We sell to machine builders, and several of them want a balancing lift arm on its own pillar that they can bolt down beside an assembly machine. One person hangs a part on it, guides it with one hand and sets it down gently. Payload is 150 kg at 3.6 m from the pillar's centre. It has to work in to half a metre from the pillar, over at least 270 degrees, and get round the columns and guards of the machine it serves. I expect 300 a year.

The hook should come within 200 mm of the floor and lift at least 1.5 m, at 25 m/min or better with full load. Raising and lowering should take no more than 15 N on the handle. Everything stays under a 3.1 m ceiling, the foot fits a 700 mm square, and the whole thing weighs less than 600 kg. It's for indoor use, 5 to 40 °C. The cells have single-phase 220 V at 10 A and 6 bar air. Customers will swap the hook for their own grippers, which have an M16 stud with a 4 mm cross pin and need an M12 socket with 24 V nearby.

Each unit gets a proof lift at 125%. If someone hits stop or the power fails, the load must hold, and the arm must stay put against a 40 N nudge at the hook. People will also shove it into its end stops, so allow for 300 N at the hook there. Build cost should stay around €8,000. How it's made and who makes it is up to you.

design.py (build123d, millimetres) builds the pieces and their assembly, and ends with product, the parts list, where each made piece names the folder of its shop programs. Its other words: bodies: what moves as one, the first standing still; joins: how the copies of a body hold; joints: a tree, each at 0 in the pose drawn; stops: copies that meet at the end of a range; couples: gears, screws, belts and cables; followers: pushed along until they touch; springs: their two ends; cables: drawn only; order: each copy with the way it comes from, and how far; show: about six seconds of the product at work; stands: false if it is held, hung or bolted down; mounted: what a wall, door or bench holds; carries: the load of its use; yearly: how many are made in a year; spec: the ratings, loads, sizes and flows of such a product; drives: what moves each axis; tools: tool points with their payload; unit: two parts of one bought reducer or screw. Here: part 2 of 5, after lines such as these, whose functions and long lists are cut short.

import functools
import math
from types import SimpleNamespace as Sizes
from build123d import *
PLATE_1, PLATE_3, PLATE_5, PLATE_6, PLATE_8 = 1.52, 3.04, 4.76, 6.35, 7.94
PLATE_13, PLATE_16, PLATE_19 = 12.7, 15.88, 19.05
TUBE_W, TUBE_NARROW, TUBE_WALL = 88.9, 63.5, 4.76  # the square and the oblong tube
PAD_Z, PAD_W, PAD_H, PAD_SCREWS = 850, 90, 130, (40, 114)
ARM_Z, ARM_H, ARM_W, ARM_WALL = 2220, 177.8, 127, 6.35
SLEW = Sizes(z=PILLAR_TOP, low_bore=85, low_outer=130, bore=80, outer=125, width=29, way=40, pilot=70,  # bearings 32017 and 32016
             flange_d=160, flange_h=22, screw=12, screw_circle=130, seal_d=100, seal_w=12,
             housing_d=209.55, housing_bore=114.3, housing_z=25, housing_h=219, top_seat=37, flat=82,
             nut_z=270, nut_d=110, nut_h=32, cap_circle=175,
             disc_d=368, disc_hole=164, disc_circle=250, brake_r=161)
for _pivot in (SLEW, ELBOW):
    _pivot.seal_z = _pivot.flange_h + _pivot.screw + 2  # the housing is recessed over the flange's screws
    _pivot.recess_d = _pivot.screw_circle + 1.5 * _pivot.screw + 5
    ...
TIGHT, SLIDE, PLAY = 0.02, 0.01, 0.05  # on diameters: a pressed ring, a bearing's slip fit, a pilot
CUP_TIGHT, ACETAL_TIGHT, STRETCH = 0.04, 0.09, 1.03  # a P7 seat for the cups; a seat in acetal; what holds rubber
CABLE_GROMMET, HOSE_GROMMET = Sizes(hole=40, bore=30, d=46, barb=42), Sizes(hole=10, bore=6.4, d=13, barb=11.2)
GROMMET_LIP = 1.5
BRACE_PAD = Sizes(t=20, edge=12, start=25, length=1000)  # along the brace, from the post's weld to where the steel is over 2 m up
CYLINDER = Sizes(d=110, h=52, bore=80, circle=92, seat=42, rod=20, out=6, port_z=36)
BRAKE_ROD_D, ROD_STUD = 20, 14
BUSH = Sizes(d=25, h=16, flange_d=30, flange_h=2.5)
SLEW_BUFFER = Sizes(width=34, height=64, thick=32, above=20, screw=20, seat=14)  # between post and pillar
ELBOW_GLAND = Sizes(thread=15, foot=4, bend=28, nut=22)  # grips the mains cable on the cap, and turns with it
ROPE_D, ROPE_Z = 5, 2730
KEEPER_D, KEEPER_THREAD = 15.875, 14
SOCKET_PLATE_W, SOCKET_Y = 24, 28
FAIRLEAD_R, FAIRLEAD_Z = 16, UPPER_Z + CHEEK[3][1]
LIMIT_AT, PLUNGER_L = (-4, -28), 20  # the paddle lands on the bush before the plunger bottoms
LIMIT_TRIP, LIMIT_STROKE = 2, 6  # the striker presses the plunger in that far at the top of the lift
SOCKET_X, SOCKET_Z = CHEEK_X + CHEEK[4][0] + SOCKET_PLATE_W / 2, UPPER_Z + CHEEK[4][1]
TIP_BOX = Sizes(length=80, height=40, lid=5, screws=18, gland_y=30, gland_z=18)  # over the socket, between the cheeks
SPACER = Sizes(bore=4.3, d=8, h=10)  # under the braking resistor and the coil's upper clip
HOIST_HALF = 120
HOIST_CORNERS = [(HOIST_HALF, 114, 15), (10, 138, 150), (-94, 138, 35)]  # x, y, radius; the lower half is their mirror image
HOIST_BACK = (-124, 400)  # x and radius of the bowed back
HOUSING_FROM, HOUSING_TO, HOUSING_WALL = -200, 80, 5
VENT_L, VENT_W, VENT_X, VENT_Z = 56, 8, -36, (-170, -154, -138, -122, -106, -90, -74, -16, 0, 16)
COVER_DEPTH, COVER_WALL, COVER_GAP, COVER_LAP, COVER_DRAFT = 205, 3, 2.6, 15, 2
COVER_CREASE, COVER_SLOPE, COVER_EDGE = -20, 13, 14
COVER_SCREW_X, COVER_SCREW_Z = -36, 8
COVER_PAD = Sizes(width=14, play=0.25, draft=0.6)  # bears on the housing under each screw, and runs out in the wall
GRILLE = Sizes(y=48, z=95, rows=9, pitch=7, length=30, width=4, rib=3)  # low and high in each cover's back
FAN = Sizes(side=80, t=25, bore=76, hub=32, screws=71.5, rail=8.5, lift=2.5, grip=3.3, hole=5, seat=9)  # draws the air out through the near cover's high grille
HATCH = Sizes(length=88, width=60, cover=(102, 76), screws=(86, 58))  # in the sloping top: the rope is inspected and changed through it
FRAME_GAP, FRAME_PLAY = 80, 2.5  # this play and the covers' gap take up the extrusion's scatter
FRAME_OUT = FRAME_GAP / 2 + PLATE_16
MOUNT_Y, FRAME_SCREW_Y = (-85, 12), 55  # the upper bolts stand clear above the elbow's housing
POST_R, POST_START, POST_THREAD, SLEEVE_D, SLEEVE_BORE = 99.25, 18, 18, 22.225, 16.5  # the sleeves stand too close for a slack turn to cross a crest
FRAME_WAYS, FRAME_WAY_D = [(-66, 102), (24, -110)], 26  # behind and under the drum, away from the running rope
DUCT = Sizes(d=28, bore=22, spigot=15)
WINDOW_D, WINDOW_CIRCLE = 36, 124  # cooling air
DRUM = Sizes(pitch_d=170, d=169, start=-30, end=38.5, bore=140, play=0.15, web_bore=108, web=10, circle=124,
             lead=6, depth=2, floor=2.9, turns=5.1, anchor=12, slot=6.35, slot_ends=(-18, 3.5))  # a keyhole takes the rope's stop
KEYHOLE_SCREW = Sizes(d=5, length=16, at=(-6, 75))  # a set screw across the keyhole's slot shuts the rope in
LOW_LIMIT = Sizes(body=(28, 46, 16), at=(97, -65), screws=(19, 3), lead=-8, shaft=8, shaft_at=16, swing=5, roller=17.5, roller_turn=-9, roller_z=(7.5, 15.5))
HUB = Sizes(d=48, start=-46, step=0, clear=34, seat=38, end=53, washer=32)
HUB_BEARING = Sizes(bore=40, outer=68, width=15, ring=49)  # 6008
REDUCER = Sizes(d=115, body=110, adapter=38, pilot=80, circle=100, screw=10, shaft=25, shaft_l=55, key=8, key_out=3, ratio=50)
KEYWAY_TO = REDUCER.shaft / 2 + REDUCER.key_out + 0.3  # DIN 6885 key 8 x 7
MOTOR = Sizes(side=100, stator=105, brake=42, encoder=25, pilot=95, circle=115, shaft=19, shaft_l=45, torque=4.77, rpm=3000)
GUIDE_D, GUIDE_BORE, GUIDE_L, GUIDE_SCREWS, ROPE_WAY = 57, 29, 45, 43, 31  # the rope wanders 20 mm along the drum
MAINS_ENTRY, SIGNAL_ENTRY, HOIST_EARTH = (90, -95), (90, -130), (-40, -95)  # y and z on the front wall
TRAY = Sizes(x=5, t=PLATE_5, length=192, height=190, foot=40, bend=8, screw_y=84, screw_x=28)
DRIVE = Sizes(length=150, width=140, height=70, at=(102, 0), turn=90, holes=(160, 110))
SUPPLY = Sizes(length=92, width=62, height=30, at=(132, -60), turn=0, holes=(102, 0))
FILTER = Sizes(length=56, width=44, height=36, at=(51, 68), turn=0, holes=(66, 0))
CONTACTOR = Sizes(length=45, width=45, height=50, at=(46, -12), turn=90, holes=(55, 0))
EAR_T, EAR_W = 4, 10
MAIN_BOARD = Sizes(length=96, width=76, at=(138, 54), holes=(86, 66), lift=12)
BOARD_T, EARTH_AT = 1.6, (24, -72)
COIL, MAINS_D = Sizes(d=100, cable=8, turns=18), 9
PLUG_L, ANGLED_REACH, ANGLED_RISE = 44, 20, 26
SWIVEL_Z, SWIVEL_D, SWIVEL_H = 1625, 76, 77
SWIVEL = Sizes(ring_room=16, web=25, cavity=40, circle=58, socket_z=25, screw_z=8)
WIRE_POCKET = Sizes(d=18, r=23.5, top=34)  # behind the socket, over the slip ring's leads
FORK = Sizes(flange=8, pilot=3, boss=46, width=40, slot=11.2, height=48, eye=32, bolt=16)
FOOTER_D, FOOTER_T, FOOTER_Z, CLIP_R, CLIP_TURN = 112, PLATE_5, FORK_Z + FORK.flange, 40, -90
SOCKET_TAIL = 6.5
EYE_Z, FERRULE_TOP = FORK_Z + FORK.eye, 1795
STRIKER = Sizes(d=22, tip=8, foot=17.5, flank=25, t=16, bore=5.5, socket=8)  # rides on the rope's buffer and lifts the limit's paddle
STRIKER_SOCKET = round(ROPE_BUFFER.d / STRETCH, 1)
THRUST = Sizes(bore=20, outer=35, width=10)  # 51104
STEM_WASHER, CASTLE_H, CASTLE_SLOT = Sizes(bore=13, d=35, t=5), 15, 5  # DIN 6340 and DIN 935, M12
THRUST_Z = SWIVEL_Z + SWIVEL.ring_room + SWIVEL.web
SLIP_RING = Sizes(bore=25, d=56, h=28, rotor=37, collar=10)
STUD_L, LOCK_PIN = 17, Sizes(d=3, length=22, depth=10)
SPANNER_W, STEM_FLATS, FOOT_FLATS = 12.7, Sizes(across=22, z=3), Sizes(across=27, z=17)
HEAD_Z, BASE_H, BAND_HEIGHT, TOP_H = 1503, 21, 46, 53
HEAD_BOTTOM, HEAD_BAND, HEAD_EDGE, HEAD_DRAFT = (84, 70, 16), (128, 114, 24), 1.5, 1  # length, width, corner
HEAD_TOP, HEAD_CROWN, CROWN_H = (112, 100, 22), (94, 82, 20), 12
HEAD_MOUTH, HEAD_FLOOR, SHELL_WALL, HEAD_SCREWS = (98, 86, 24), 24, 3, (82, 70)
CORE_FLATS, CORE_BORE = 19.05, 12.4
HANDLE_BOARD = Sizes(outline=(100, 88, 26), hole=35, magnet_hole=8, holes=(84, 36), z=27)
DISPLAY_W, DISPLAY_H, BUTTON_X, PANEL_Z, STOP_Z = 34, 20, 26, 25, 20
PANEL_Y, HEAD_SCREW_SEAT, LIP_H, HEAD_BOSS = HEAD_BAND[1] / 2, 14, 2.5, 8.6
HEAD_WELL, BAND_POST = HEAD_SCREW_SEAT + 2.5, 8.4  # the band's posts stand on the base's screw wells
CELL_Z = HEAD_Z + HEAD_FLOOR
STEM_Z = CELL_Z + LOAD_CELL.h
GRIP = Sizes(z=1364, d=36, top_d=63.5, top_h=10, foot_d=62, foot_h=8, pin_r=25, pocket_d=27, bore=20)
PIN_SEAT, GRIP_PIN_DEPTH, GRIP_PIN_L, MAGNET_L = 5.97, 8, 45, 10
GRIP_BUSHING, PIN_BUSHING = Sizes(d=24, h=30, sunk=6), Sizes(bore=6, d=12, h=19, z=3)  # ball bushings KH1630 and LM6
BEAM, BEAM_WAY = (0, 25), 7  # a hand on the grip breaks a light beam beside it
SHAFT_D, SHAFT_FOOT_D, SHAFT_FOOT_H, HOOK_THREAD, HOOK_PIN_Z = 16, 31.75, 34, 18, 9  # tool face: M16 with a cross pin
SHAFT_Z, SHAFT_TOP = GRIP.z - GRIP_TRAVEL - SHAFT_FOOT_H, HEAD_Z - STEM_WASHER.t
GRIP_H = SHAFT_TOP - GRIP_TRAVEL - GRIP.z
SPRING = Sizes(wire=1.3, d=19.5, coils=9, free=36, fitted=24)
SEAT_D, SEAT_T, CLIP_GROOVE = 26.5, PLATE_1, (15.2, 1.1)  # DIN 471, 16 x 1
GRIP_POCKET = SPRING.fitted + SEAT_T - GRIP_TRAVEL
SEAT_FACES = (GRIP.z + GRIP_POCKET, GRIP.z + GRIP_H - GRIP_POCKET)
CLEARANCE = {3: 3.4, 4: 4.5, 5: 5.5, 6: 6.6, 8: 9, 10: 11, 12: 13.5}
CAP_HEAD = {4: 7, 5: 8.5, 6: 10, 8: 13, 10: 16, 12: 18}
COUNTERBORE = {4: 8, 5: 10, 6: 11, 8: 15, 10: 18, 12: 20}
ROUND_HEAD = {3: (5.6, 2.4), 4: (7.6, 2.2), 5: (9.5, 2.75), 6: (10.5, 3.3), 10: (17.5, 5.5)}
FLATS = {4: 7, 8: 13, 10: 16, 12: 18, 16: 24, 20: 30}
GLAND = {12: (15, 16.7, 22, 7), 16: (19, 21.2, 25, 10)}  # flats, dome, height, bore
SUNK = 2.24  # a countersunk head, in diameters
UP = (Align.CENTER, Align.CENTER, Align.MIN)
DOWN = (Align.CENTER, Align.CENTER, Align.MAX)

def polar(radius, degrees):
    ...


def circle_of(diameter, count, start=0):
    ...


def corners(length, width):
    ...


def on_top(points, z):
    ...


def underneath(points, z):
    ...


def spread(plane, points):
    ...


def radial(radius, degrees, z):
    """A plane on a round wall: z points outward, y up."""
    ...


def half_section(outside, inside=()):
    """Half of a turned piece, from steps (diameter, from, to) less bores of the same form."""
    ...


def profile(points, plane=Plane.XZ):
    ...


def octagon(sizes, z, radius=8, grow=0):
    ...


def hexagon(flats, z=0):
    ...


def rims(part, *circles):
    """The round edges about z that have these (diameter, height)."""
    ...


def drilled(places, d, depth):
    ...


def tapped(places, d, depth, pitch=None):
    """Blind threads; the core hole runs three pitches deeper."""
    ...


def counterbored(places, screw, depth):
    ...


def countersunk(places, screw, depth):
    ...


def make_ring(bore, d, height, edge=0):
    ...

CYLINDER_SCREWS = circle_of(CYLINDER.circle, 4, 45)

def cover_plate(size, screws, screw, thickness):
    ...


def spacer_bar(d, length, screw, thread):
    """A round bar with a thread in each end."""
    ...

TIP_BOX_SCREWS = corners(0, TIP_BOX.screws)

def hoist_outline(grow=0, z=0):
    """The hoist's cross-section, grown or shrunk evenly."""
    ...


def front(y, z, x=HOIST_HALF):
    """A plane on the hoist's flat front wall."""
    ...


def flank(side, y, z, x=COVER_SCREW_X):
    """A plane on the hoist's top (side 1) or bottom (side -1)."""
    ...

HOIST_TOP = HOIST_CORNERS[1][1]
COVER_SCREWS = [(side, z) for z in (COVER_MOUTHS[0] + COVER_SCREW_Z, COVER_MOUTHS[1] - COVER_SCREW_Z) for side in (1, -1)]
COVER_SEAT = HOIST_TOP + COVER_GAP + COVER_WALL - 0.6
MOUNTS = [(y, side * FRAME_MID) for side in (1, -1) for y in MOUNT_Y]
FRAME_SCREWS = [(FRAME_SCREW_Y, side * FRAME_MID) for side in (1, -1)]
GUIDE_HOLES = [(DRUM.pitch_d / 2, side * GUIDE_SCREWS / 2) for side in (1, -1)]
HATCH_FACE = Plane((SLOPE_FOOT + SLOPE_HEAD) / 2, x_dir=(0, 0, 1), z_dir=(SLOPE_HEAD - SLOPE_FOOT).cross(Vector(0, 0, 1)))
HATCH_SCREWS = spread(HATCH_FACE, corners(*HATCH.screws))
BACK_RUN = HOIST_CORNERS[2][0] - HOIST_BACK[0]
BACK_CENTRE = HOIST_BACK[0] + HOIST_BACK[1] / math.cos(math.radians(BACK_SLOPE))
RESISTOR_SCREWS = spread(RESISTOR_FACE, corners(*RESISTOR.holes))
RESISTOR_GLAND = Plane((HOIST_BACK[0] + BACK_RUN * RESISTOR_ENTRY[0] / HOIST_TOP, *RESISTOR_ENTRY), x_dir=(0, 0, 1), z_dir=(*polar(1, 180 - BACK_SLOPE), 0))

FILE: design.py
def make_hoist_housing():
    through = 2 * HOUSING_WALL
    with BuildPart() as housing:
        extrude(hoist_outline(0, HOUSING_FROM), HOUSING_TO - HOUSING_FROM)
        extrude(hoist_outline(-HOUSING_WALL, HOUSING_FROM), HOUSING_TO - HOUSING_FROM, mode=Mode.SUBTRACT)
        drilled([front(DRUM.pitch_d / 2, 0)], ROPE_WAY, HOUSING_WALL)
        drilled([front(*p) for p in GUIDE_HOLES], 5, through)
        drilled([front(*MAINS_ENTRY)], 12.2, HOUSING_WALL)
        drilled([front(*SIGNAL_ENTRY)], 16, HOUSING_WALL)  # M16 x 1.5
        drilled([RESISTOR_GLAND], 12, through)  # M12 x 1.5
        drilled([front(*HOIST_EARTH), *RESISTOR_SCREWS], 4, through)
        drilled([front(*p) for p in MOUNTS], CLEARANCE[8], through)
        countersunk([front(*p) for p in FRAME_SCREWS], 6, through)
        drilled([flank(side, HOIST_TOP, z) for side, z in COVER_SCREWS], 4, through)
        with BuildSketch(Plane.XZ.offset(HOIST_TOP)):
            with Locations(*[(VENT_X, z) for z in VENT_Z]):
                SlotOverall(VENT_L, VENT_W)
        extrude(amount=-through, mode=Mode.SUBTRACT)
        with BuildSketch(HATCH_FACE):
            SlotOverall(HATCH.length, HATCH.width)
        extrude(amount=-through, mode=Mode.SUBTRACT)
        drilled(HATCH_SCREWS, 4, through)
    return housing.part


def make_hatch_cover():
    return cover_plate(HATCH.cover, HATCH.screws, 4, PLATE_3)


@functools.cache
def cover_body(inset):
    """The cover's outside, or with inset = wall its room: drafted sides, a creased end, round edges."""
    depth, grow, reach = COVER_DEPTH - inset, COVER_GAP + COVER_WALL - inset, 2 * HOIST_HALF
    crease = COVER_CREASE + inset * math.tan(math.radians(COVER_SLOPE / 2))
    with BuildPart() as body:
        loft([hoist_outline(grow), hoist_outline(grow - (depth + 5) * math.tan(math.radians(COVER_DRAFT)), depth + 5)], ruled=True)
        with BuildSketch(Plane.XZ) as side:
            Polygon((crease - reach, 0), (reach, 0), (reach, depth), (crease, depth),
                    (crease - reach, depth - reach * math.tan(math.radians(COVER_SLOPE))), align=None)
            fillet(side.vertices().sort_by_distance((crease, depth, 0))[0], 60 - inset)
        extrude(amount=reach, both=True, mode=Mode.INTERSECT)
        end = [f for f in body.faces() if f.normal_at().Z > 0.9]
        fillet([e for f in end for e in f.edges() if sum(e in other.edges() for other in end) == 1], COVER_EDGE - 6 - inset + 2)
    return body.part


def cover_back(inset):
    """A plane that touches the cover's bowed and drafted back at the middle of the high grille, that far inside; z points outward."""
    radius = HOIST_BACK[1] + COVER_GAP + COVER_WALL - inset - GRILLE.z * math.tan(math.radians(COVER_DRAFT))
    wall = radial(radius, 180 - math.degrees(math.asin(GRILLE.y / radius)), GRILLE.z)
    return Plane(Pos(BACK_CENTRE, 0) * Location(wall) * Rot(-COVER_DRAFT, 0, 0))


FAN_SEAT, FAN_SCREWS = cover_back(COVER_WALL).offset(-FAN.lift), corners(FAN.screws, FAN.screws)


def fan_cores(out):
    """Where the fan's screws stand, that far from the fan; these planes face the way that the grilles' slide is drawn."""
    return [Plane(place.origin, z_dir=(-1, 0, 0)) for place in spread(FAN_SEAT.offset(out), FAN_SCREWS)]


def make_hoist_cover():
    """Two rails inside the back give the fan a flat seat, and run on into the end wall."""
    g = GRILLE
    with BuildPart() as cover:
        add(cover_body(0))
        add(cover_body(COVER_WALL), mode=Mode.SUBTRACT)
        with BuildSketch():
            with Locations(*[(COVER_SCREW_X, side * (HOIST_TOP + COVER_PAD.play + COVER_GAP / 2)) for side in (1, -1)]):
                Rectangle(COVER_PAD.width, COVER_GAP)
        pads = extrude(amount=0.6 * COVER_DEPTH, taper=-COVER_PAD.draft, mode=Mode.PRIVATE)
        add(pads & cover_body(0))
        drilled([flank(side, COVER_SEAT + 2, COVER_SCREW_Z) for side in (1, -1)], 9, 2)
        drilled([flank(side, COVER_SEAT, COVER_SCREW_Z) for side in (1, -1)], CLEARANCE[4], COVER_GAP + 2 * COVER_WALL)
        with BuildSketch(FAN_SEAT):
            with Locations(*[(side * FAN.screws / 2, -FAN.side / 2) for side in (1, -1)]):
                half, spread_by = FAN.rail / 2, COVER_DEPTH * math.tan(math.radians(COVER_PAD.draft))
                Polygon((-half, 0), (half, 0), (half + spread_by, COVER_DEPTH), (-half - spread_by, COVER_DEPTH), align=None)
        rails = extrude(amount=FAN.lift, mode=Mode.PRIVATE)
        add(rails & cover_body(0))
        with BuildSketch(Plane.YZ.offset(HOIST_CORNERS[2][0])):
            with Locations((g.y, g.z), (-g.y, g.z)):
                with GridLocations(g.pitch, g.length + g.rib, g.rows, 2):
                    SlotOverall(g.length, g.width, rotation=90)
        extrude(amount=-BACK_RUN, taper=-COVER_PAD.draft, mode=Mode.SUBTRACT)
        with BuildPart(mode=Mode.SUBTRACT):
            with Locations(*fan_cores(FAN.grip)):
                Cylinder(FAN.seat / 2, 2 * COVER_WALL)
            split(bisect_by=FAN_SEAT.offset(FAN.grip))
            with Locations(*fan_cores(FAN.grip / 2)):
                Cylinder(FAN.hole / 2, 2 * COVER_WALL)
    return cover.part


FRAME_POSTS = circle_of(2 * POST_R, 5, POST_START)
FRAME_EDGE = HOIST_HALF - HOUSING_WALL


def frame_plate():
    """What both side plates share; the front edge bears on the housing."""
    with BuildPart() as plate:
        with BuildSketch():
            with Locations((FRAME_PLAY, 0)):
                add(hoist_outline(-HOUSING_WALL - FRAME_PLAY))
            with Locations(*FRAME_WAYS):
                Circle(FRAME_WAY_D / 2, mode=Mode.SUBTRACT)
        extrude(amount=PLATE_16)
        tapped([front(y, PLATE_16 / 2, FRAME_EDGE) for y in MOUNT_Y], 8, 20)
        tapped([front(FRAME_SCREW_Y, PLATE_16 / 2, FRAME_EDGE)], 6, 14)
    return plate.part


REDUCER_SCREWS = circle_of(REDUCER.circle, 4, 45)
TRAY_SCREWS = [(TRAY.x + TRAY.screw_x, side * TRAY.screw_y) for side in (-1, 1)]


def ear_holes(device):
    """Where a device's screws stand on what carries it."""
    return [tuple((Pos(*device.at) * Rot(0, 0, device.turn) * Pos(*p)).position)[:2] for p in corners(*device.holes)]


def make_motor_plate():
    with BuildPart() as plate:
        add(frame_plate())
        counterbored(underneath(FRAME_POSTS, 0), 8, PLATE_16)
        drilled([(0, 0, PLATE_16)], REDUCER.pilot, PLATE_16)
        drilled(on_top(REDUCER_SCREWS, PLATE_16), CLEARANCE[REDUCER.screw], PLATE_16)
    return plate.part


HUB_SEAT_D, HUB_SEAT_DEPTH = HUB_BEARING.outer + 0.03, HUB.end - FRAME_GAP / 2 + 0.5  # the ring finds its own depth, in retaining compound


LOW_LIMIT_SCREWS = [(LOW_LIMIT.at[0] + side * LOW_LIMIT.screws[0] / 2, LOW_LIMIT.at[1] + LOW_LIMIT.screws[1]) for side in (-1, 1)]
LOW_LIMIT_WAY, LOW_LIMIT_SHAFT = ((LOW_LIMIT.at[0], LOW_LIMIT.at[1] + y) for y in (LOW_LIMIT.lead, LOW_LIMIT.shaft_at))


def make_bearing_plate():
    with BuildPart() as plate:
        add(frame_plate())
        counterbored(on_top(FRAME_POSTS, PLATE_16), 8, PLATE_16)
        drilled(underneath([(0, 0)], 0), HUB_SEAT_D, HUB_SEAT_DEPTH)
        drilled(underneath([(0, 0)], 0), HUB_BEARING.outer - 8, PLATE_16)
        chamfer(rims(plate, (HUB_SEAT_D, 0)), 0.5)
        drilled(on_top(circle_of(WINDOW_CIRCLE, 4, 45), PLATE_16), WINDOW_D, PLATE_16)
        drilled(on_top(TRAY_SCREWS, PLATE_16), 6, PLATE_16)
        drilled(on_top(LOW_LIMIT_SCREWS, PLATE_16), 4, PLATE_16)
        drilled([(*LOW_LIMIT_WAY, PLATE_16)], 6, PLATE_16)
    return plate.part


def make_frame_post():
    return spacer_bar(KEEPER_D, FRAME_GAP, 8, POST_THREAD)


def make_cable_duct():
    """Leads the cables across the drum's bay; it is caught between the side plates."""
    half, spigot = FRAME_GAP / 2 - 0.2, FRAME_WAY_D - 0.2
    end = half + DUCT.spigot
    with BuildPart() as duct:
        revolve(half_section([(spigot, -end, end), (DUCT.d, -half, half)], [(DUCT.bore, -end, end)]))
        chamfer(rims(duct, *[(d, z) for d in (spigot, DUCT.bore) for z in (-end, end)]), 0.6)
    return duct.part


def make_guard_sleeve():
    return make_ring(SLEEVE_BORE, SLEEVE_D, FRAME_GAP - 0.4)


DRUM_SCREWS = circle_of(DRUM.circle, 6)
ANCHOR_Z, ANCHOR_TURN, ANCHOR_BEND = DRUM.turns * DRUM.lead, round(360 * (DRUM.turns % 1)), 6
KEYHOLE = Rot(0, 0, ANCHOR_TURN)  # the keyhole lies on this frame's y axis
KEYHOLE_SCREW_AT = KEYHOLE * Pos(*KEYHOLE_SCREW.at, DRUM.end)
GROOVE_START = -6 * DRUM.lead - DRUM.lead / 4  # the groove passes the top of the drum at z = 0


def make_drum():
    d, flank_run = DRUM, math.tan(math.radians(30))
    floor, rise = d.d / 2 - d.depth, d.depth + 0.4
    with BuildPart(mode=Mode.PRIVATE) as groove:
        with BuildLine():
            turn = Helix(d.lead, d.lead, floor)
        sweep(profile([(floor, -d.floor / 2), (floor + rise, -d.floor / 2 - rise * flank_run),
                       (floor + rise, d.floor / 2 + rise * flank_run), (floor, d.floor / 2)]), turn, is_frenet=True)
    with BuildPart() as drum:
        revolve(half_section([(d.d, d.start, d.end)], [(d.bore, d.start, -d.web), (d.web_bore, -d.web, 0), (d.bore, 0, d.end)]))
        chamfer(rims(drum, (d.bore, d.end)), 1)
        for k in range(math.ceil((d.end - GROOVE_START) / d.lead) + 1):
            with Locations((0, 0, GROOVE_START + k * d.lead)):
                add(groove.part, mode=Mode.SUBTRACT)
        with BuildSketch(Plane(KEYHOLE * Location(Plane.XZ.offset(-d.d / 2)))):
            with Locations((sum(d.slot_ends) / 2, ANCHOR_Z)):
                SlotCenterToCenter(d.slot_ends[1] - d.slot_ends[0], d.slot)
            with Locations((d.slot_ends[0], ANCHOR_Z)):
                Circle(d.anchor / 2)
        extrude(amount=(d.d - d.web_bore) / 2, mode=Mode.SUBTRACT)
        drilled(on_top(DRUM_SCREWS, 0), 6, d.web)
        tapped([KEYHOLE_SCREW_AT], KEYHOLE_SCREW.d, KEYHOLE_SCREW.length + 1.5)
    return drum.part


def make_drive_disc():
    h, pilot, journal = HUB, DRUM.bore - DRUM.play, HUB_BEARING.bore + SLIDE
    with BuildPart() as disc:
        revolve(half_section([(h.d, h.start, h.seat), (pilot, 0, DRUM.web), (journal, h.seat, h.end)],
                             [(REDUCER.shaft, h.start, h.step), (h.clear, h.step, h.end)]))
        chamfer(rims(disc, (pilot, 0), (REDUCER.shaft, h.start), (journal, h.end), (h.d, h.start)), 0.6)
        with Locations((0, 0, h.start)):
            Box(KEYWAY_TO, REDUCER.key, h.step - h.start, align=(Align.MIN, Align.CENTER, Align.MIN), mode=Mode.SUBTRACT)
        drilled(on_top(DRUM_SCREWS, DRUM.web), CLEARANCE[6], DRUM.web)
    return disc.part


def make_hub_washer():
    return make_ring(CLEARANCE[10], HUB.washer, PLATE_8)


def make_rope_guide():
    with BuildPart() as guide:
        add(make_ring(GUIDE_BORE, GUIDE_D, GUIDE_L))
        chamfer(rims(guide, (GUIDE_D, GUIDE_L), (GUIDE_BORE, GUIDE_L)), 0.8)
        counterbored(on_top(corners(GUIDE_SCREWS, 0), GUIDE_L), 5, GUIDE_L)
    return guide.part


TRAY_DEVICES = (DRIVE, SUPPLY, FILTER, CONTACTOR)
TRAY_TAPS = [*[p for device in TRAY_DEVICES for p in ear_holes(device)], EARTH_AT]
MAIN_BOARD_POSTS = [(MAIN_BOARD.at[0] + x, MAIN_BOARD.at[1] + y) for x, y in corners(*MAIN_BOARD.holes)]


def make_tray():
    """An angle that stands on the bearing plate: the drive below z = 0, the other devices above."""
    t, top = TRAY, TRAY.t
    with BuildPart() as tray:
        with BuildSketch(Plane.XZ) as section:
            Polygon((0, top), (0, -t.foot), (top, -t.foot), (top, 0), (t.length, 0), (t.length, top), align=None)
            fillet(section.vertices().sort_by_distance((top, 0, 0))[0], t.bend)
            fillet(section.vertices().sort_by_distance((0, top, 0))[0], t.bend + top)
        extrude(amount=t.height / 2, both=True)
        drilled([Plane((top, side * t.screw_y, -t.screw_x), z_dir=(1, 0, 0)) for side in (-1, 1)], CLEARANCE[6], top)
        drilled(on_top(TRAY_TAPS, top), 4, top)
        drilled(on_top(MAIN_BOARD_POSTS, top), 4.2, top)
    return tray.part


def make_main_board():
    with BuildPart() as board:
        with BuildSketch():
            Rectangle(MAIN_BOARD.length, MAIN_BOARD.width)
            with Locations(*corners(*MAIN_BOARD.holes)):
                Circle(1.6, mode=Mode.SUBTRACT)
        extrude(amount=BOARD_T)
    return board.part


# ======== Swivel and handle ========

FORK_SCREWS = circle_of(SWIVEL.circle, 4, 45)
SWIVEL_SOCKET_FLAT = SWIVEL_D / 2 - 1
CASTLE_Z = THRUST_Z + THRUST.width + STEM_WASHER.t
CASTLE_PIN_Z = CASTLE_Z + CASTLE_H - CASTLE_SLOT + 2
CELL_PIN_Z = (CELL_Z + LOCK_PIN.depth, STEM_Z - LOCK_PIN.depth)
PIN_WAYS = [radial(SWIVEL_D / 2, turn, CASTLE_PIN_Z - SWIVEL_Z) for turn in (90, -90)]  # the nut's pin is driven and checked through them


def make_swivel_housing():
    s, seat = SWIVEL, THRUST_Z - SWIVEL_Z
    room, guide = SLIP_RING.d + 0.1, THRUST.bore + 0.1
    with BuildPart() as housing:
        revolve(half_section([(SWIVEL_D, 0, SWIVEL_H)], [(room, 0, s.ring_room), (guide, 0, SWIVEL_H),
                                                         (THRUST.outer + 0.1, seat, SWIVEL_H), (s.cavity, seat + 4, SWIVEL_H)]))
        chamfer(rims(housing, (SWIVEL_D, 0), (room, 0), (s.cavity, SWIVEL_H)), 0.8)
        tapped(on_top(FORK_SCREWS, SWIVEL_H), 6, 15)
        drilled([radial(SWIVEL_D / 2, 0, s.socket_z)], 18, SWIVEL_D / 2 - SWIVEL_SOCKET_FLAT)
        drilled([radial(SWIVEL_D / 2, 0, s.socket_z)], 12, 15)  # M12 x 1
        drilled([radial(SWIVEL_D / 2, 120, s.screw_z)], 4, 15)
        drilled(underneath([(WIRE_POCKET.r, 0)], 0), WIRE_POCKET.d, WIRE_POCKET.top)
        drilled(PIN_WAYS, LOCK_PIN.d + 1, SWIVEL_D / 2)
    return housing.part


def make_swivel_fork():
    f, pilot = FORK, SWIVEL.cavity - PLAY
    with BuildPart() as fork:
        revolve(half_section([(pilot, -f.pilot, 0), (SWIVEL_D, 0, f.flange)]))
        chamfer(rims(fork, (pilot, -f.pilot)), 0.5)
        with BuildSketch(Plane.XY.offset(f.flange)):
            Circle(f.boss / 2)
            Rectangle(f.boss, f.width, mode=Mode.INTERSECT)
        extrude(amount=f.height - f.flange)
        with Locations((0, 0, f.flange + FOOTER_T + 1)):
            Box(SWIVEL_D, f.slot, f.height, align=UP, mode=Mode.SUBTRACT)
        drilled([radial(f.width / 2, 90, f.eye)], f.bolt, f.width)
        drilled(on_top(FORK_SCREWS, f.flange), CLEARANCE[6], f.flange)
    return fork.part


def make_coil_footer():
    with BuildPart() as footer:
        with BuildSketch():
            Circle(FOOTER_D / 2)
            Circle(FORK.boss / 2 + 0.5, mode=Mode.SUBTRACT)
            with Locations(*FORK_SCREWS):
                Circle(CLEARANCE[6] / 2, mode=Mode.SUBTRACT)
        extrude(amount=FOOTER_T)
        drilled([(*polar(CLIP_R, CLIP_TURN), FOOTER_T)], 4, FOOTER_T)
    return footer.part


def make_striker_cone():
    """Slim and sloped at both ends: a turn of the coil that lies against the rope is pushed aside, going up or down."""
    s, socket, run = STRIKER, STRIKER_SOCKET, 2 * math.tan(math.radians(STRIKER.flank))
    with BuildPart() as cone:
        revolve(profile([(0, -s.socket), (s.foot / 2, -s.socket), (s.d / 2, (s.d - s.foot) / run - s.socket),
                         (s.d / 2, s.t - (s.d - s.tip) / run), (s.tip / 2, s.t), (0, s.t)]))
        revolve(half_section([(socket, -s.socket, 0), (s.bore, 0, s.t)]), mode=Mode.SUBTRACT)
        chamfer(rims(cone, (socket, -s.socket)), 0.5)
    return cone.part


def spanner_flats(d, flats):
    with Locations(*[radial(flats.across / 2, turn, flats.z + SPANNER_W / 2) for turn in (90, -90)]):
        Box(d, SPANNER_W, d, align=UP, mode=Mode.SUBTRACT)


def pin_hole(z):
    """Drilled once the joint is tight, through the cell's cross hole or a slot of the castle nut; the pieces then stay together as a numbered set."""
    return radial(6, 90, z)


def stud(z0, z1, at_foot):
    """Steps of an M12 stud with its relief at the shoulder."""
    return [(9.4, z0, z0 + 3), (12, z0 + 3, z1)] if at_foot else [(12, z0, z1 - 3), (9.4, z1 - 3, z1)]


STEM_COLLAR = SWIVEL_Z + SWIVEL.ring_room - 0.4 - STEM_Z
STEM_SHOULDER = THRUST_Z + THRUST.width - STEM_Z
STEM_END = CASTLE_Z + CASTLE_H + 1.5 - STEM_Z
STEM_PINS = [pin_hole(z - STEM_Z) for z in (CELL_PIN_Z[1], CASTLE_PIN_Z)]


def make_swivel_stem():
    with BuildPart() as stem:
        revolve(half_section([*stud(-STUD_L, 0, False), (SLIP_RING.bore - PLAY, 0, STEM_COLLAR),
                              (THRUST.bore - SLIDE, STEM_COLLAR, STEM_SHOULDER), *stud(STEM_SHOULDER, STEM_END, True)]))
        chamfer(rims(stem, (12, -STUD_L), (12, STEM_END)), 1.2)
        chamfer(rims(stem, (SLIP_RING.bore - PLAY, STEM_COLLAR), (THRUST.bore - SLIDE, STEM_SHOULDER)), 0.4)
        spanner_flats(SLIP_RING.bore, STEM_FLATS)
        drilled(STEM_PINS, LOCK_PIN.d, 12)
    return stem.part


SHAFT_L, SHAFT_END, SHAFT_PIN = SHAFT_TOP - SHAFT_Z, CELL_Z + STUD_L - SHAFT_Z, pin_hole(CELL_PIN_Z[0] - SHAFT_Z)
CLIP_Z = (SEAT_FACES[0], SEAT_FACES[1] - 1)  # the undersides of the two circlips
SHAFT_GROOVES = [(SHAFT_D - 1, SHAFT_FOOT_H, 3), (CLIP_GROOVE[0], CLIP_Z[0] - 0.1 - SHAFT_Z, CLIP_GROOVE[1]), (CLIP_GROOVE[0], CLIP_Z[1] - SHAFT_Z, CLIP_GROOVE[1])]


def handle_shaft_blank(journal):
    with BuildPart() as shaft:
        revolve(half_section([(SHAFT_FOOT_D, 0, SHAFT_FOOT_H), (journal, SHAFT_FOOT_H, SHAFT_L), *stud(SHAFT_L, SHAFT_END, True)]))
        for floor, z, width in SHAFT_GROOVES:
            with Locations((0, 0, z)):
                add(make_ring(floor, SHAFT_FOOT_D, width), mode=Mode.SUBTRACT)
        chamfer(rims(shaft, (12, SHAFT_END), (SHAFT_FOOT_D, 0)), 1.2)
        chamfer(rims(shaft, (journal, SHAFT_L)), 0.3 + (journal - SHAFT_D) / 2)
    return shaft.part


def make_handle_shaft():
    """Hardened and ground where the grip's ball bushings run."""
    with BuildPart() as shaft:
        add(handle_shaft_blank(SHAFT_D - SLIDE))
        spanner_flats(SHAFT_FOOT_D, FOOT_FLATS)
        tapped(underneath([(0, 0)], 0), 16, HOOK_THREAD)
        drilled([radial(SHAFT_FOOT_D / 2, 0, HOOK_PIN_Z)], 4, SHAFT_FOOT_D)
        drilled([SHAFT_PIN], LOCK_PIN.d, 12)
    return shaft.part


def make_head_core():
    """Takes the clamping force between shaft and load cell, and keys the head to them."""
    with BuildPart() as core:
        extrude(hexagon(CORE_FLATS), HEAD_FLOOR)
        drilled([(0, 0, HEAD_FLOOR)], CORE_BORE, HEAD_FLOOR)
    return core.part


BUSHING_DEPTH = GRIP_POCKET + GRIP_BUSHING.sunk + GRIP_BUSHING.h


def make_grip():
    g, neck, seat = GRIP, GRIP_H - GRIP.top_h, GRIP_BUSHING.d - ACETAL_TIGHT
    bores = [(d, z, z + depth) for d, depth in ((g.pocket_d, GRIP_POCKET), (seat, BUSHING_DEPTH)) for z in (0, GRIP_H - depth)]
    with BuildPart() as grip:
        revolve(half_section([(g.foot_d, 0, g.foot_h), (g.d, 0, GRIP_H), (g.top_d, neck, GRIP_H)], [(g.bore, 0, GRIP_H), *bores]))
        chamfer(rims(grip, (g.foot_d, 0), (g.top_d, GRIP_H)), 1)
        chamfer(rims(grip, (g.pocket_d, 0), (g.pocket_d, GRIP_H), (seat, GRIP_POCKET), (seat, GRIP_H - GRIP_POCKET)), 0.3)
        drilled([(g.pin_r, 0, GRIP_H)], PIN_SEAT, GRIP_PIN_DEPTH)
        drilled(underneath([BEAM], 0), PIN_SEAT, g.foot_h)
        drilled([(*BEAM, GRIP_H)], BEAM_WAY, g.top_h)
    return grip.part


def make_spring_seat():
    return make_ring(SHAFT_D + 0.3, SEAT_D, SEAT_T)


def make_grip_spring():
    return make_ring(SPRING.d - 2 * SPRING.wire, SPRING.d, SPRING.fitted)


HANDLE_BOARD_POSTS = corners(*HANDLE_BOARD.holes)


def lean(height):
    return height * math.tan(math.radians(HEAD_DRAFT))


def bosses(places, d, z0, z1):
    """Drafted posts that are d across at z1."""
    with BuildPart() as posts:
        with Locations(*[Plane((x, y, z1), z_dir=(0, 0, z0 - z1)) for x, y in places]):
            Cone(d / 2, d / 2 + 0.6 * lean(abs(z1 - z0)), abs(z1 - z0), align=UP)
    return posts.part


def head_base_room():
    with BuildPart() as room:
        loft([octagon(HEAD_BOTTOM, SHELL_WALL, grow=-1), octagon(HEAD_BAND, BASE_H - 2, grow=-5.1), octagon(HEAD_BAND, BASE_H + LIP_H, grow=-5)], ruled=True)
        add(bosses(corners(*HEAD_SCREWS), COUNTERBORE[4] + 4, 0, HEAD_WELL), mode=Mode.SUBTRACT)
    return room.part


def make_head_base():
    with BuildPart() as base:
        loft([octagon(HEAD_BOTTOM, 0), octagon(HEAD_BAND, BASE_H - 3, grow=-HEAD_EDGE - 0.1), octagon(HEAD_BAND, BASE_H, grow=-HEAD_EDGE)], ruled=True)
        extrude(octagon(HEAD_BAND, BASE_H, grow=-SHELL_WALL - 0.25), LIP_H)  # locates the band
        add(head_base_room(), mode=Mode.SUBTRACT)
        add(bosses([(0, 0)], CORE_FLATS + 8, SHELL_WALL, HEAD_FLOOR))
        add(bosses(HANDLE_BOARD_POSTS, 5.8, SHELL_WALL, HANDLE_BOARD.z))
        add(bosses(HANDLE_BOARD_POSTS, 2.1, HANDLE_BOARD.z, HANDLE_BOARD.z - 10), mode=Mode.SUBTRACT)
        extrude(hexagon(CORE_FLATS + 0.3), HEAD_FLOOR, taper=-HEAD_DRAFT / 2, mode=Mode.SUBTRACT)
        b, top = PIN_BUSHING, PIN_BUSHING.z + PIN_BUSHING.h
        add(bosses([(GRIP.pin_r, 0)], b.d + 5, SHELL_WALL, top))
        drilled([(GRIP.pin_r, 0, top)], b.d - ACETAL_TIGHT, b.h)
        drilled([(GRIP.pin_r, 0, b.z)], b.bore + 2, b.z)
        drilled([(*BEAM, SHELL_WALL)], 8.2, SHELL_WALL)
        drilled(on_top(corners(*HEAD_SCREWS), BASE_H), CLEARANCE[4], BASE_H)
        add(bosses(corners(*HEAD_SCREWS), COUNTERBORE[4], 0, HEAD_SCREW_SEAT), mode=Mode.SUBTRACT)
    return base.part


def panel(x, z, distance, turn=-90):
    """A plane on a drafted wall of the handle's head; the front one unless turned."""
    return Plane(Location(radial(distance - lean(z), turn, z)) * Pos(x, 0) * Rot(-HEAD_DRAFT, 0, 0))


def head_band_room():
    roof = BAND_HEIGHT - SHELL_WALL
    with BuildPart() as room:
        loft([octagon(HEAD_BAND, 0, grow=-SHELL_WALL), octagon(HEAD_BAND, roof, grow=-SHELL_WALL - lean(roof))], ruled=True)
    return room.part


def make_head_band():
    e, h = HEAD_EDGE, BAND_HEIGHT
    with BuildPart() as band:
        loft([octagon(HEAD_BAND, z, grow=-lean(z) - edge) for z, edge in ((0, e), (e, 0), (h - e, 0), (h, e))], ruled=True)
        add(head_band_room(), mode=Mode.SUBTRACT)
        extrude(octagon(HEAD_MOUTH, h), -SHELL_WALL, mode=Mode.SUBTRACT)
        add(bosses(corners(*HEAD_SCREWS), BAND_POST, h - SHELL_WALL, HEAD_WELL - BASE_H))
        add(bosses(corners(*HEAD_SCREWS), CLEARANCE[4], HEAD_WELL - BASE_H, h - SHELL_WALL), mode=Mode.SUBTRACT)
        drilled(on_top(corners(*HEAD_SCREWS), h), CLEARANCE[4], SHELL_WALL)
        with BuildSketch(radial(PANEL_Y, -90, PANEL_Z)):
            Rectangle(DISPLAY_W - 5.6, DISPLAY_H - 3.6)
            with Locations(*corners(2 * BUTTON_X, 0)):
                Circle(6.1)
        extrude(amount=-2 * SHELL_WALL, mode=Mode.SUBTRACT)
    return band.part

def head_top_room():
    shoulder = TOP_H - CROWN_H - 1
    with BuildPart() as room:
        loft([octagon(HEAD_TOP, 0, grow=-SHELL_WALL), octagon(HEAD_TOP, shoulder, grow=-SHELL_WALL - lean(shoulder)),
              octagon(HEAD_CROWN, TOP_H - SHELL_WALL, grow=-1.5)], ruled=True)
    return room.part


def make_head_top():
    shoulder = TOP_H - CROWN_H
    with BuildPart() as top:
        loft([octagon(HEAD_TOP, 0), octagon(HEAD_TOP, shoulder, grow=-lean(shoulder)), octagon(HEAD_CROWN, TOP_H)], ruled=True)
        add(head_top_room() - bosses(corners(*HEAD_SCREWS), HEAD_BOSS, TOP_H, 0), mode=Mode.SUBTRACT)
        add(bosses(corners(*HEAD_SCREWS), 4.92, 0, 8.5), mode=Mode.SUBTRACT)  # the insert's 5 mm hole, with draft
        add(bosses(corners(*HEAD_SCREWS), 3.8, 8.5, shoulder - 1), mode=Mode.SUBTRACT)  # cores the bosses out, up to where the crown slopes in
        drilled([(0, 0, TOP_H)], SLIP_RING.d + 2, SHELL_WALL)
        drilled([radial(HEAD_TOP[1] / 2, -90, STOP_Z)], 16.2, 2 * SHELL_WALL)
        drilled([radial(HEAD_TOP[0] / 2, 180, STOP_Z)], 12.2, 2 * SHELL_WALL)
    return top.part


def make_handle_board():
    b = HANDLE_BOARD
    with BuildPart() as board:
        with BuildSketch() as outline:
            Rectangle(*b.outline[:2])
            chamfer(outline.vertices(), b.outline[2])
            Circle(b.hole / 2, mode=Mode.SUBTRACT)
            with Locations((GRIP.pin_r, 0)):
                Circle(b.magnet_hole / 2, mode=Mode.SUBTRACT)
            with Locations(*HANDLE_BOARD_POSTS):
                Circle(1.6, mode=Mode.SUBTRACT)
        extrude(amount=BOARD_T)
    return board.part


# ======== Standard parts ========

def cap_screw(d, length):
    with BuildPart() as screw:
        revolve(half_section([(d, -length, 0), (CAP_HEAD[d], 0, d)]))
        chamfer(rims(screw, (d, -length), (CAP_HEAD[d], d)), d / 12)
        extrude(hexagon(0.8 * d, d), -0.55 * d, mode=Mode.SUBTRACT)
    return screw.part


def sunk_screw(d, length):
    with BuildPart() as screw:
        revolve(profile([(0, 0), (0, -length), (d / 2, -length), (d / 2, -(SUNK - 1) * d / 2), (SUNK * d / 2, 0)]))
        extrude(hexagon(0.65 * d), -0.45 * d, mode=Mode.SUBTRACT)
    return screw.part


def round_screw(d, length, shank=None):
    head, height = ROUND_HEAD[d]
    with BuildPart() as screw:
        revolve(half_section([(shank or d, -length, 0), (head, 0, height)]))
        fillet(rims(screw, (head, height)), 0.75 * height)
        extrude(hexagon(0.6 * d, height), -0.6 * height, mode=Mode.SUBTRACT)
    return screw.part


def hex_bolt(d, length, head):
    with BuildPart() as bolt:
        extrude(hexagon(FLATS[d]), head)
        Cylinder(d / 2, length, align=DOWN)
    return bolt.part


def hex_nut(d, height, flats=None):
    with BuildPart() as nut:
        extrude(hexagon(flats or FLATS[d]), height)
        drilled([(0, 0, height)], d, height)
    return nut.part


def lock_nut(d, hexagon_h, collar, height):
    with BuildPart() as nut:
        add(hex_nut(d, hexagon_h))
        revolve(half_section([(collar, hexagon_h, height)], [(d, hexagon_h, height)]))
    return nut.part


def make_castle_nut():
    with BuildPart() as nut:
        add(hex_nut(12, CASTLE_H - CASTLE_SLOT))
        add(make_ring(12, 16, CASTLE_H))
        with Locations((0, 0, CASTLE_H)):
            for turn in (30, 90, 150):
                Box(20, LOCK_PIN.d + 0.5, CASTLE_SLOT, rotation=(0, 0, turn), align=DOWN, mode=Mode.SUBTRACT)
    return nut.part


def circlip(groove, d, thickness):
    with BuildPart() as clip:
        with BuildSketch():
            Circle(d / 2)
            with Locations(*[polar(groove / 2 + 2, side * 18) for side in (-1, 1)]):
                Circle(1.9)
                Circle(0.85, mode=Mode.SUBTRACT)
            Circle(groove / 2, mode=Mode.SUBTRACT)
            Rectangle(d, 1.6, align=(Align.MIN, Align.CENTER), mode=Mode.SUBTRACT)
        extrude(amount=thickness)
    return clip.part


def make_slew_buffer():
    """Its back is on z = 0; the chamfers clear the rib's welds."""
    b = SLEW_BUFFER
    with BuildPart() as buffer:
        Box(b.width, b.height, b.thick, align=UP)
        chamfer(buffer.edges().filter_by(Axis.Y).group_by(Axis.Z)[0], 5)
        drilled([(0, -b.screw, b.thick)], CLEARANCE[6], b.thick)
        drilled([(0, -b.screw, b.thick)], COUNTERBORE[6], b.thick - b.seat)
    return buffer.part


def make_brace_pad():
    """A foam channel round the brace's underside and sides; x runs along the brace."""
    p = BRACE_PAD
    with BuildPart() as pad:
        with BuildSketch(Plane.YZ):
            with Locations((-p.t / 2, 0)):
                RectangleRounded(TUBE_W + p.t, TUBE_NARROW + 2 * p.t, p.edge)
            with Locations((-TUBE_W / 2, 0)):
                Rectangle(2 * TUBE_W, TUBE_NARROW, align=(Align.MIN, Align.CENTER), mode=Mode.SUBTRACT)
        extrude(amount=p.length)
    return pad.part


def pin(d, length, align=UP):
    with BuildPart() as rod:
        Cylinder(d / 2, length, align=align)
        chamfer(rod.edges().filter_by(GeomType.CIRCLE), min(d / 10, length / 15, 0.6))
    return rod.part


def make_insert():
    # Drawn without its knurl, which stands 0.2 proud and melts into the boss
    with BuildPart() as insert:
        revolve(half_section([(5, -8, 0)], [(4, -8, 0)]))
    return insert.part


def make_tapping_screw():
    with BuildPart() as screw:
        revolve(profile([(0, -9.5), (0.3, -9.5), (1.45, -7.2), (1.45, 0), (2.75, 0), (2.75, 1.4), (1.8, 2.4), (0, 2.4)]))
    return screw.part


def cable_gland(d):
    flats, dome, height, bore = GLAND[d]
    with BuildPart() as gland:
        revolve(half_section([(d, -8, 0), (0.8 * flats, 0, 5.5), (dome, 5.5, height)]))
        fillet(rims(gland, (dome, height)), 3)
        extrude(hexagon(flats), 3.5)
        drilled([(0, 0, height)], bore, height + 8)
    return gland.part


def make_elbow_gland():
    """A gland on a 90 degree bend; the cable leaves along y."""
    g, (flats, dome, _, bore) = ELBOW_GLAND, GLAND[16]
    outlet = Plane((0, g.bend, g.foot + g.bend), z_dir=(0, 1, 0))
    with BuildPart() as gland:
        revolve(half_section([(16, -g.thread, 0)]))
        extrude(hexagon(flats), g.foot)
        drilled([(0, 0, g.foot)], bore, g.foot + g.thread)
        with BuildSketch(Plane.XY.offset(g.foot)):
            Circle(8)
            Circle(bore / 2, mode=Mode.SUBTRACT)
        revolve(axis=Axis((0, g.bend, g.foot), (-1, 0, 0)), revolution_arc=90)
        with Locations(outlet):
            add(make_ring(bore, dome, g.nut, 2))
    return gland.part


def grommet(g):
    """Its outer lip lies on z = 0, the arm's wall or the pillar's pad below."""
    with BuildPart() as ring:
        revolve(half_section([(g.d, 0, GROMMET_LIP), (g.hole, -ARM_WALL, 0), (g.barb, -ARM_WALL - GROMMET_LIP, -ARM_WALL)],
                             [(g.bore, -ARM_WALL - GROMMET_LIP, GROMMET_LIP)]))
    return ring.part


def make_shaft_bushing():
    """Keeps cable and hose off the mouth of the slew shaft."""
    with BuildPart() as bushing:
        revolve(half_section([(SLEW.way + 8, 0, 2), (SLEW.way * STRETCH, -12, 0)], [(SLEW.way - 12, -12, 2)]))
    return bushing.part


def inner_ring(b):
    return make_ring(b.bore, b.ring, b.width)


def outer_ring(b):
    with BuildPart() as ring:
        add(make_ring(b.ring + 0.2, b.outer, b.width))
        chamfer(rims(ring, (b.outer, 0), (b.outer, b.width)), 0.3)
    return ring.part


def taper_cone(bore, outer, t):
    """Inner ring with its rollers; its broad face is on z = 0."""
    r, s = bore / 2, (outer - bore) / 2
    with BuildPart() as cone:
        revolve(profile([(r, 1.5), (r + 1.5, 0), (r + 0.5 * s, 0), (r + 0.5 * s, 0.15 * t), (r + 0.85 * s, 0.25 * t),
                         (r + 0.65 * s, 0.85 * t), (r + 0.25 * s, 0.85 * t), (r + 0.25 * s, t), (r, t)]))
    return cone.part


def taper_cup(bore, outer, t):
    r, s = bore / 2 + 0.03, (outer - bore) / 2
    with BuildPart() as cup:
        revolve(profile([(r + 0.85 * s, 0.25 * t), (outer / 2, 0.25 * t), (outer / 2, t - 1), (outer / 2 - 1, t), (r + 0.6 * s, t)]))
    return cup.part


def lip_seal(shaft, d, width):
    with BuildPart() as seal:
        revolve(profile([(d / 2, 0), (d / 2, width - 0.5), (d / 2 - 0.5, width), (d / 2 - 2.5, width), (d / 2 - 2.5, 2.5), (shaft / 2 + 3, 2.5),
                         (shaft / 2 + 3, 0.8 * width), (shaft / 2, 0.65 * width), (shaft / 2, 0.55 * width), (shaft / 2 + 1.5, 0)]))
    return seal.part


def shaft_nut(p):
    """A lock nut with pin holes in its face and a locking insert of its own."""
    with BuildPart() as nut:
        add(make_ring(p.bore, p.nut_d, p.nut_h))
        chamfer(rims(nut, (p.nut_d, p.nut_h)), p.nut_h / 8)
        drilled(on_top(circle_of((p.bore + p.nut_d) / 2 - 1, 4), p.nut_h), 5, 6)
    return nut.part


def make_brake_bush():
    with BuildPart() as bush:
        revolve(half_section([(BUSH.flange_d, 0, BUSH.flange_h), (BUSH.d + TIGHT, -BUSH.h, 0)], [(BRAKE_ROD_D, -BUSH.h, BUSH.flange_h)]))
        chamfer(rims(bush, (BUSH.d + TIGHT, -BUSH.h)), 0.5)
    return bush.part


# ======== Bought units ========

CYLINDER_PORTS = [radial(CYLINDER.d / 2 - 3, turn, CYLINDER.port_z) for turn in (0, 90)]


def make_cylinder_body():
    """Single acting, with its own return spring; the rod comes out below z = 0."""
    c = CYLINDER
    with BuildPart() as body:
        revolve(half_section([(c.d - 6, 0, c.h - 4), (c.d, 18, 28), (c.bore + 4, 0, c.h)], [(c.rod + 0.1, 0, 20), (c.bore, 20, 40)]))
        fillet(rims(body, (c.d - 6, c.h - 4)), 3)
        drilled(on_top(CYLINDER_SCREWS, c.h), CLEARANCE[6], c.h)
        drilled(on_top(CYLINDER_SCREWS, c.h), COUNTERBORE[6], c.h - c.seat)
        drilled(CYLINDER_PORTS, 5, 6)
    return body.part


def make_cylinder_piston():
    c = CYLINDER
    with BuildPart() as piston:
        revolve(half_section([(c.rod, -c.out, 28), (c.bore - 0.1, 28, 40)], [(10, -c.out, ROD_STUD + 3 - c.out)]))
    return piston.part


def make_air_fitting():
    with BuildPart() as fitting:
        revolve(half_section([(5, -4, 0), (10, 0, 16), (11, 16, 18)], [(2.5, -4, 4), (6, 4, 18)]))
    return fitting.part


def pad_box(width, height, depth):
    """A box with a mounting flange; its leads leave through its back."""
    with BuildPart() as box:
        with BuildSketch():
            RectangleRounded(width, PAD_H - 6, 5)
        extrude(amount=3)
        Box(width, height, depth, align=UP)
        fillet(box.faces().sort_by(Axis.Z)[-1].edges(), 4)
        drilled(on_top(corners(*PAD_SCREWS), 3), CLEARANCE[5], 3)
        drilled(underneath([(0, 0)], 0), CABLE_GROMMET.d + 2, GROMMET_LIP + 0.5)
    return box.part


def make_isolator():
    with BuildPart() as isolator:
        add(pad_box(76, 100, 44))
        with Locations((0, 14, 44)):
            Cylinder(17, 3, align=UP)
            Box(8, 32, 10, align=UP)
        with Locations(Plane((0, -50, 27), z_dir=(0, -1, 0))):
            Cylinder(9, 14, align=UP)  # mains inlet
    return isolator.part


def make_air_valve():
    with BuildPart() as valve:
        add(pad_box(56, 80, 34))
        with Locations(Plane((0, -40, 20), z_dir=(0, -1, 0))):
            Cylinder(6, 18, align=UP)  # air inlet
    return valve.part


MOTOR_SCREWS = circle_of(MOTOR.circle, 4, 45)
REDUCER_L = REDUCER.body + REDUCER.adapter
REDUCER_SPLIT = 75  # where the input and the output part meet


def make_reducer_housing():
    """Its output face is on z = 0, the motor's face below."""
    r = REDUCER
    with BuildPart() as housing:
        revolve(half_section([(r.pilot - TIGHT, 0, 4), (r.d, -r.body, 0)]))
        with BuildSketch(Plane.XY.offset(-REDUCER_L)):
            RectangleRounded(r.d, r.d, 10)
        extrude(amount=r.adapter)
        revolve(half_section([(35.1, -20, 4), (90.2, -REDUCER_SPLIT - 0.5, -20), (60.2, -r.body, -REDUCER_SPLIT - 0.5),
                              (40.2, -REDUCER_L, -r.body), (MOTOR.pilot, -REDUCER_L, 4 - REDUCER_L)]), mode=Mode.SUBTRACT)
        drilled(on_top(REDUCER_SCREWS, 0), r.screw, 16)
        drilled(underneath(MOTOR_SCREWS, -REDUCER_L), 8, 18)
    return housing.part


def make_reducer_output():
    r, shoulder = REDUCER, HUB.start + FRAME_OUT
    with BuildPart() as output:
        revolve(half_section([(90, -REDUCER_SPLIT, -20.1), (35, -20.1, shoulder), (r.shaft - SLIDE, shoulder, r.shaft_l)]))
        chamfer(rims(output, (r.shaft - SLIDE, r.shaft_l)), 1)
        with Locations((0, 0, shoulder + 3)):
            Box(r.shaft / 2 + r.key_out, r.key - TIGHT, 36, align=(Align.MIN, Align.CENTER, Align.MIN))
        drilled([(0, 0, r.shaft_l)], 10, 26)
    return output.part


def motor_shaft(grow, z0, z1):
    """The motor's 19 mm shaft with its 6 mm key, or the bore for them."""
    with BuildPart() as shaft:
        revolve(half_section([(MOTOR.shaft + grow, z0, z1)]))
        with Locations((0, 0, z0)):
            Box(MOTOR.shaft / 2 + 2.5 + 4 * grow, 6 + grow, z1 - z0, align=(Align.MIN, Align.CENTER, Align.MIN))
    return shaft.part


def make_reducer_input():
    r = REDUCER
    with BuildPart() as sun:
        revolve(half_section([(60, 0.1 - r.body, -REDUCER_SPLIT - 0.6), (40, 8 - REDUCER_L, 0.1 - r.body)]))
        add(motor_shaft(0.04, -REDUCER_L, MOTOR.shaft_l + 2 - REDUCER_L), mode=Mode.SUBTRACT)
    return sun.part


MOTOR_PLUGS = (-60, -125, -158)  # power, brake, encoder


def make_motor_stator():
    """Case, winding, brake and encoder; its flange is on z = 0."""
    m = MOTOR
    brake_z, encoder_z = -m.stator - m.brake, -m.stator - m.brake - m.encoder
    with BuildPart() as stator:
        with BuildSketch():
            RectangleRounded(m.side, m.side, 6)
        extrude(amount=-10)
        extrude(octagon((m.side, m.side, 31), -10, 3), 10 - m.stator)
        revolve(half_section([(m.pilot - TIGHT, 0, 3), (m.side - 6, brake_z, -m.stator), (66, encoder_z, brake_z)]))
        fillet(rims(stator, (66, encoder_z)), 4)
        for z, reach in zip(MOTOR_PLUGS, (m.side / 2, m.side / 2, m.side / 2 - 6)):
            with Locations(radial(reach + 12, -90, z)):
                Box(18, 16, 26, align=DOWN)
        revolve(half_section([(20.1, encoder_z + 8, 3), (52, 10 - m.stator, -18), (70.4, brake_z + 14, brake_z + 22.2)]), mode=Mode.SUBTRACT)
        drilled(on_top(MOTOR_SCREWS, 0), CLEARANCE[8], 10)
    return stator.part


def make_motor_rotor():
    m = MOTOR
    brake_z = -m.stator - m.brake
    with BuildPart() as rotor:
        revolve(half_section([(20, brake_z - m.encoder + 9, 6), (51, 11 - m.stator, -19), (70, brake_z + 14.1, brake_z + 22.1)]))
        add(motor_shaft(0, 6, m.shaft_l))
    return rotor.part


def device(d, fins=0):
    """A boxed electric device with a screw ear at each end and, if asked for, cooling fins on top."""
    with BuildPart() as box:
        Box(d.length + 2 * EAR_W, d.width, EAR_T, align=UP)
        Box(d.length, d.width, d.height, align=UP)
        drilled(on_top(corners(*d.holes), EAR_T), CLEARANCE[4], EAR_T)
        if fins:
            with Locations((0, 0, d.height)):
                with GridLocations(0, 0.7 * d.width / fins, 1, fins):
                    Box(0.7 * d.length, 0.35 * d.width / fins, 4, align=DOWN, mode=Mode.SUBTRACT)
    return box.part


def make_fan():
    """It blows toward z = 0; frame, struts and impeller are one piece"""
    f = FAN
    with BuildPart() as fan:
        with BuildSketch():
            RectangleRounded(f.side, f.side, 4)
            Circle(f.bore / 2, mode=Mode.SUBTRACT)
        extrude(amount=f.t)
        Cylinder(f.hub / 2, f.t - 2, align=UP)
        for turn in (45, 135):
            Box(f.side, 3, 3, rotation=(0, 0, turn), align=UP)
        with Locations((0, 0, 0.55 * f.t)):
            with PolarLocations((f.hub + f.bore) / 4 - 3, 7):
                Box((f.bore - f.hub) / 2 + 2, 18, 1.2, rotation=(45, 0, 0))
        drilled(on_top(FAN_SCREWS, f.t), CLEARANCE[4], f.t)
    return fan.part


def make_low_limit():
    """The case of a roller lever switch, in the hoist's frame."""
    s = LOW_LIMIT
    with BuildPart() as switch:
        with Locations((*s.at, FRAME_GAP / 2)):
            Box(*s.body, align=DOWN)
        drilled(underneath([LOW_LIMIT_SHAFT], FRAME_GAP / 2 - s.body[2]), s.shaft, s.body[2] / 2)
        drilled(on_top(LOW_LIMIT_SCREWS, FRAME_GAP / 2), CLEARANCE[4], s.body[2])
    return switch.part


def make_low_limit_lever():
    """As the rope holds it; shaft, lever and roller are one piece"""
    s, (z0, z1) = LOW_LIMIT, LOW_LIMIT.roller_z
    roller = polar((DRUM.pitch_d + ROPE_D + s.roller) / 2 + PLAY, s.roller_turn)
    with BuildPart() as lever:
        with Locations((*LOW_LIMIT_SHAFT, z1 + 1)):
            Cylinder((s.shaft - PLAY) / 2, (FRAME_GAP - s.body[2]) / 2 - z1 - 1, align=UP)
        with BuildSketch(Plane.XY.offset(z1 + 1)):
            SlotCenterPoint((Vector(LOW_LIMIT_SHAFT) + Vector(roller)) / 2, roller, 10)
        extrude(amount=3)
        with Locations((*roller, z0)):
            Cylinder(3, z1 + 1 - z0, align=UP)
            add(make_ring(6, s.roller, z1 - z0, 1))
    return lever.part


TIP_GLANDS = [Plane((-SOCKET_PLATE_W / 2, side * TIP_BOX.gland_y, TIP_BOX.gland_z), x_dir=(0, 0, 1), z_dir=(-1, 0, 0)) for side in (1, -1)]


def make_terminal_box():
    """It stands on a gasket over the socket's tail; its lid faces away from the pulley."""
    b, half = TIP_BOX, SOCKET_PLATE_W / 2
    with BuildPart() as box:
        Box(SOCKET_PLATE_W, b.length, b.height, align=UP)
        fillet(box.edges().filter_by(Axis.X), 2)
        with BuildSketch(Plane.YZ.offset(half - b.lid)):
            with Locations((0, b.height / 2)):
                Rectangle(b.length, b.height)
                RectangleRounded(b.length - 1, b.height - 1, 1.5, mode=Mode.SUBTRACT)
        extrude(amount=0.5, mode=Mode.SUBTRACT)
        drilled(spread(radial(half, 0, b.height / 2), corners(b.length - 12, b.height - 12)), 6, 1.5)
        drilled(underneath([(0, SOCKET_Y)], 0), 14, SOCKET_TAIL - PLATE_5 + 0.5)
        drilled(underneath(TIP_BOX_SCREWS, 0), 4, 8)
        drilled(TIP_GLANDS, 12, 9)
    return box.part


def make_earth_lug():
    with BuildPart() as lug:
        add(make_ring(4.3, 9, 0.8))
        with Locations((6.5, 0, 0)):
            Box(6, 3, 0.8, align=UP)
        with Locations(Plane((7, 0, 2), z_dir=(1, 0, 0))):
            Cylinder(1.9, 6, align=UP)
    return lug.part


def make_limit_sensor():
    """A plunger switch on an M12 neck; z = 0 is the fairlead's underside."""
    with BuildPart() as switch:
        revolve(half_section([(12, -8, PLATE_5), (16, PLATE_5, PLATE_5 + 28)], [(7.1, -8, PLATE_5 + 4), (9.2, PLATE_5 + 4, PLATE_5 + 6 + LIMIT_STROKE)]))
    return switch.part


def make_limit_plunger():
    with BuildPart() as plunger:
        revolve(half_section([(7, -PLUNGER_L, PLATE_5 + 4), (9, PLATE_5 + 4, PLATE_5 + 6)], [(4, -PLUNGER_L, 9 - PLUNGER_L)]))
    return plunger.part


def make_hand_sensor():
    with BuildPart() as sensor:
        revolve(half_section([(11, -1.5, 0), (8, 0, 14)]))
    return sensor.part


def swept(points, d):
    """A round strand along a spline, in lengths of about 150 mm."""
    line = Edge.make_spline([Vector(p) for p in points])
    count = math.ceil(line.length / 150)
    with BuildPart() as strand:
        with BuildSketch(Plane(line @ 0, z_dir=line % 0)):
            Circle(d / 2)
        sweep(path=Wire([line.trim(k / count, (k + 1) / count) for k in range(count)]))
    return strand.part


def make_rope_turns():
    """The turns that lie on the drum; the end dives through its keyhole to a swaged stop."""
    r, steps, bend = DRUM.pitch_d / 2 + 0.1, 36, ANCHOR_BEND
    turns = [(*polar(r, 90 + 360 * k / steps), DRUM.lead * k / steps) for k in range(round(DRUM.turns * steps))]
    dive = [(bend - bend * math.sin(a), r - 0.25 - bend + bend * math.cos(a), ANCHOR_Z) for a in map(math.radians, (0, 30, 60, 90))]
    stop = DRUM.bore / 2 - 0.45
    with BuildPart() as rope:
        add(swept([*turns, *[(KEYHOLE * Pos(p)).position for p in (*dive, *[(0, stop + k, ANCHOR_Z) for k in (6, 3, 0, -3, -6)])]], ROPE_D - 0.1))
        with Locations(radial(stop, 90 + ANCHOR_TURN, ANCHOR_Z)):
            Cylinder((DRUM.anchor - 1) / 2, 12, align=DOWN)
    return rope.part


def make_rope_eye():
    """Thimble, rope loop and swaged ferrule, about the bolt."""
    inner, top = FORK.bolt / 2 + 0.02, FERRULE_TOP - EYE_Z
    with BuildPart() as eye:
        for radius, tip, mode in ((inner + 6.5, top - 12, Mode.ADD), (inner, top - 34, Mode.SUBTRACT)):
            x, z = polar(radius, math.degrees(math.asin(radius / tip)))
            with BuildSketch(Plane.XZ):
                Circle(radius)
                Polygon((x, z), (0, tip), (-x, z), align=None)
            extrude(amount=FORK.slot / 2 - 0.3, both=True, mode=mode)
        with Locations((0, 0, top)):
            Cylinder(7, 26, align=DOWN)
    return eye.part


def make_shoulder_bolt():
    with BuildPart() as bolt:
        revolve(half_section([(24, 0, 11), (FORK.bolt - 0.03, -FORK.width, 0), (12, -FORK.width - 16, -FORK.width)]))
        extrude(hexagon(8, 11), -6, mode=Mode.SUBTRACT)
    return bolt.part


def panel_socket(tail=SOCKET_TAIL):
    """M12 panel socket, with a hexagon."""
    with BuildPart() as socket:
        revolve(half_section([(12, -tail, 11)]))
        extrude(hexagon(14), 3)
    return socket.part


def make_socket_cap():
    with BuildPart() as cap:
        revolve(half_section([(15, 3, 13)], [(12, 3, 11)]))
        chamfer(rims(cap, (15, 13)), 0.8)
    return cap.part


def straight_plug(cable):
    with BuildPart() as plug:
        revolve(half_section([(15, 3, 15), (14, 15, PLUG_L)], [(12, 3, 11), (cable + 0.2, PLUG_L - 6, PLUG_L)]))
    return plug.part


def angled_plug(cable):
    with BuildPart() as plug:
        revolve(half_section([(15, 3, 13), (13, 13, ANGLED_REACH)], [(12, 3, 11)]))
        with Locations(Plane((0, -7, ANGLED_REACH), z_dir=(0, 1, 0))):
            Cylinder(7, ANGLED_RISE + 7, align=UP)
        drilled([Plane((0, ANGLED_RISE, ANGLED_REACH), z_dir=(0, 1, 0))], cable + 0.2, 6)
    return plug.part


CLIP_REACH, CLIP_LIFT = COIL.d / 2 - CLIP_R, 1.1 + COIL.cable / 2  # from a clip's screw and seat to the cable's middle
COIL_FOOT, COIL_TOP = FOOTER_Z + FOOTER_T + CLIP_LIFT, FAIRLEAD_Z - SPACER.h - CLIP_LIFT
COIL_START = SWIVEL_Z + SWIVEL.socket_z + ANGLED_RISE - 5
COIL_END = SOCKET_Z - PLUG_L + 5
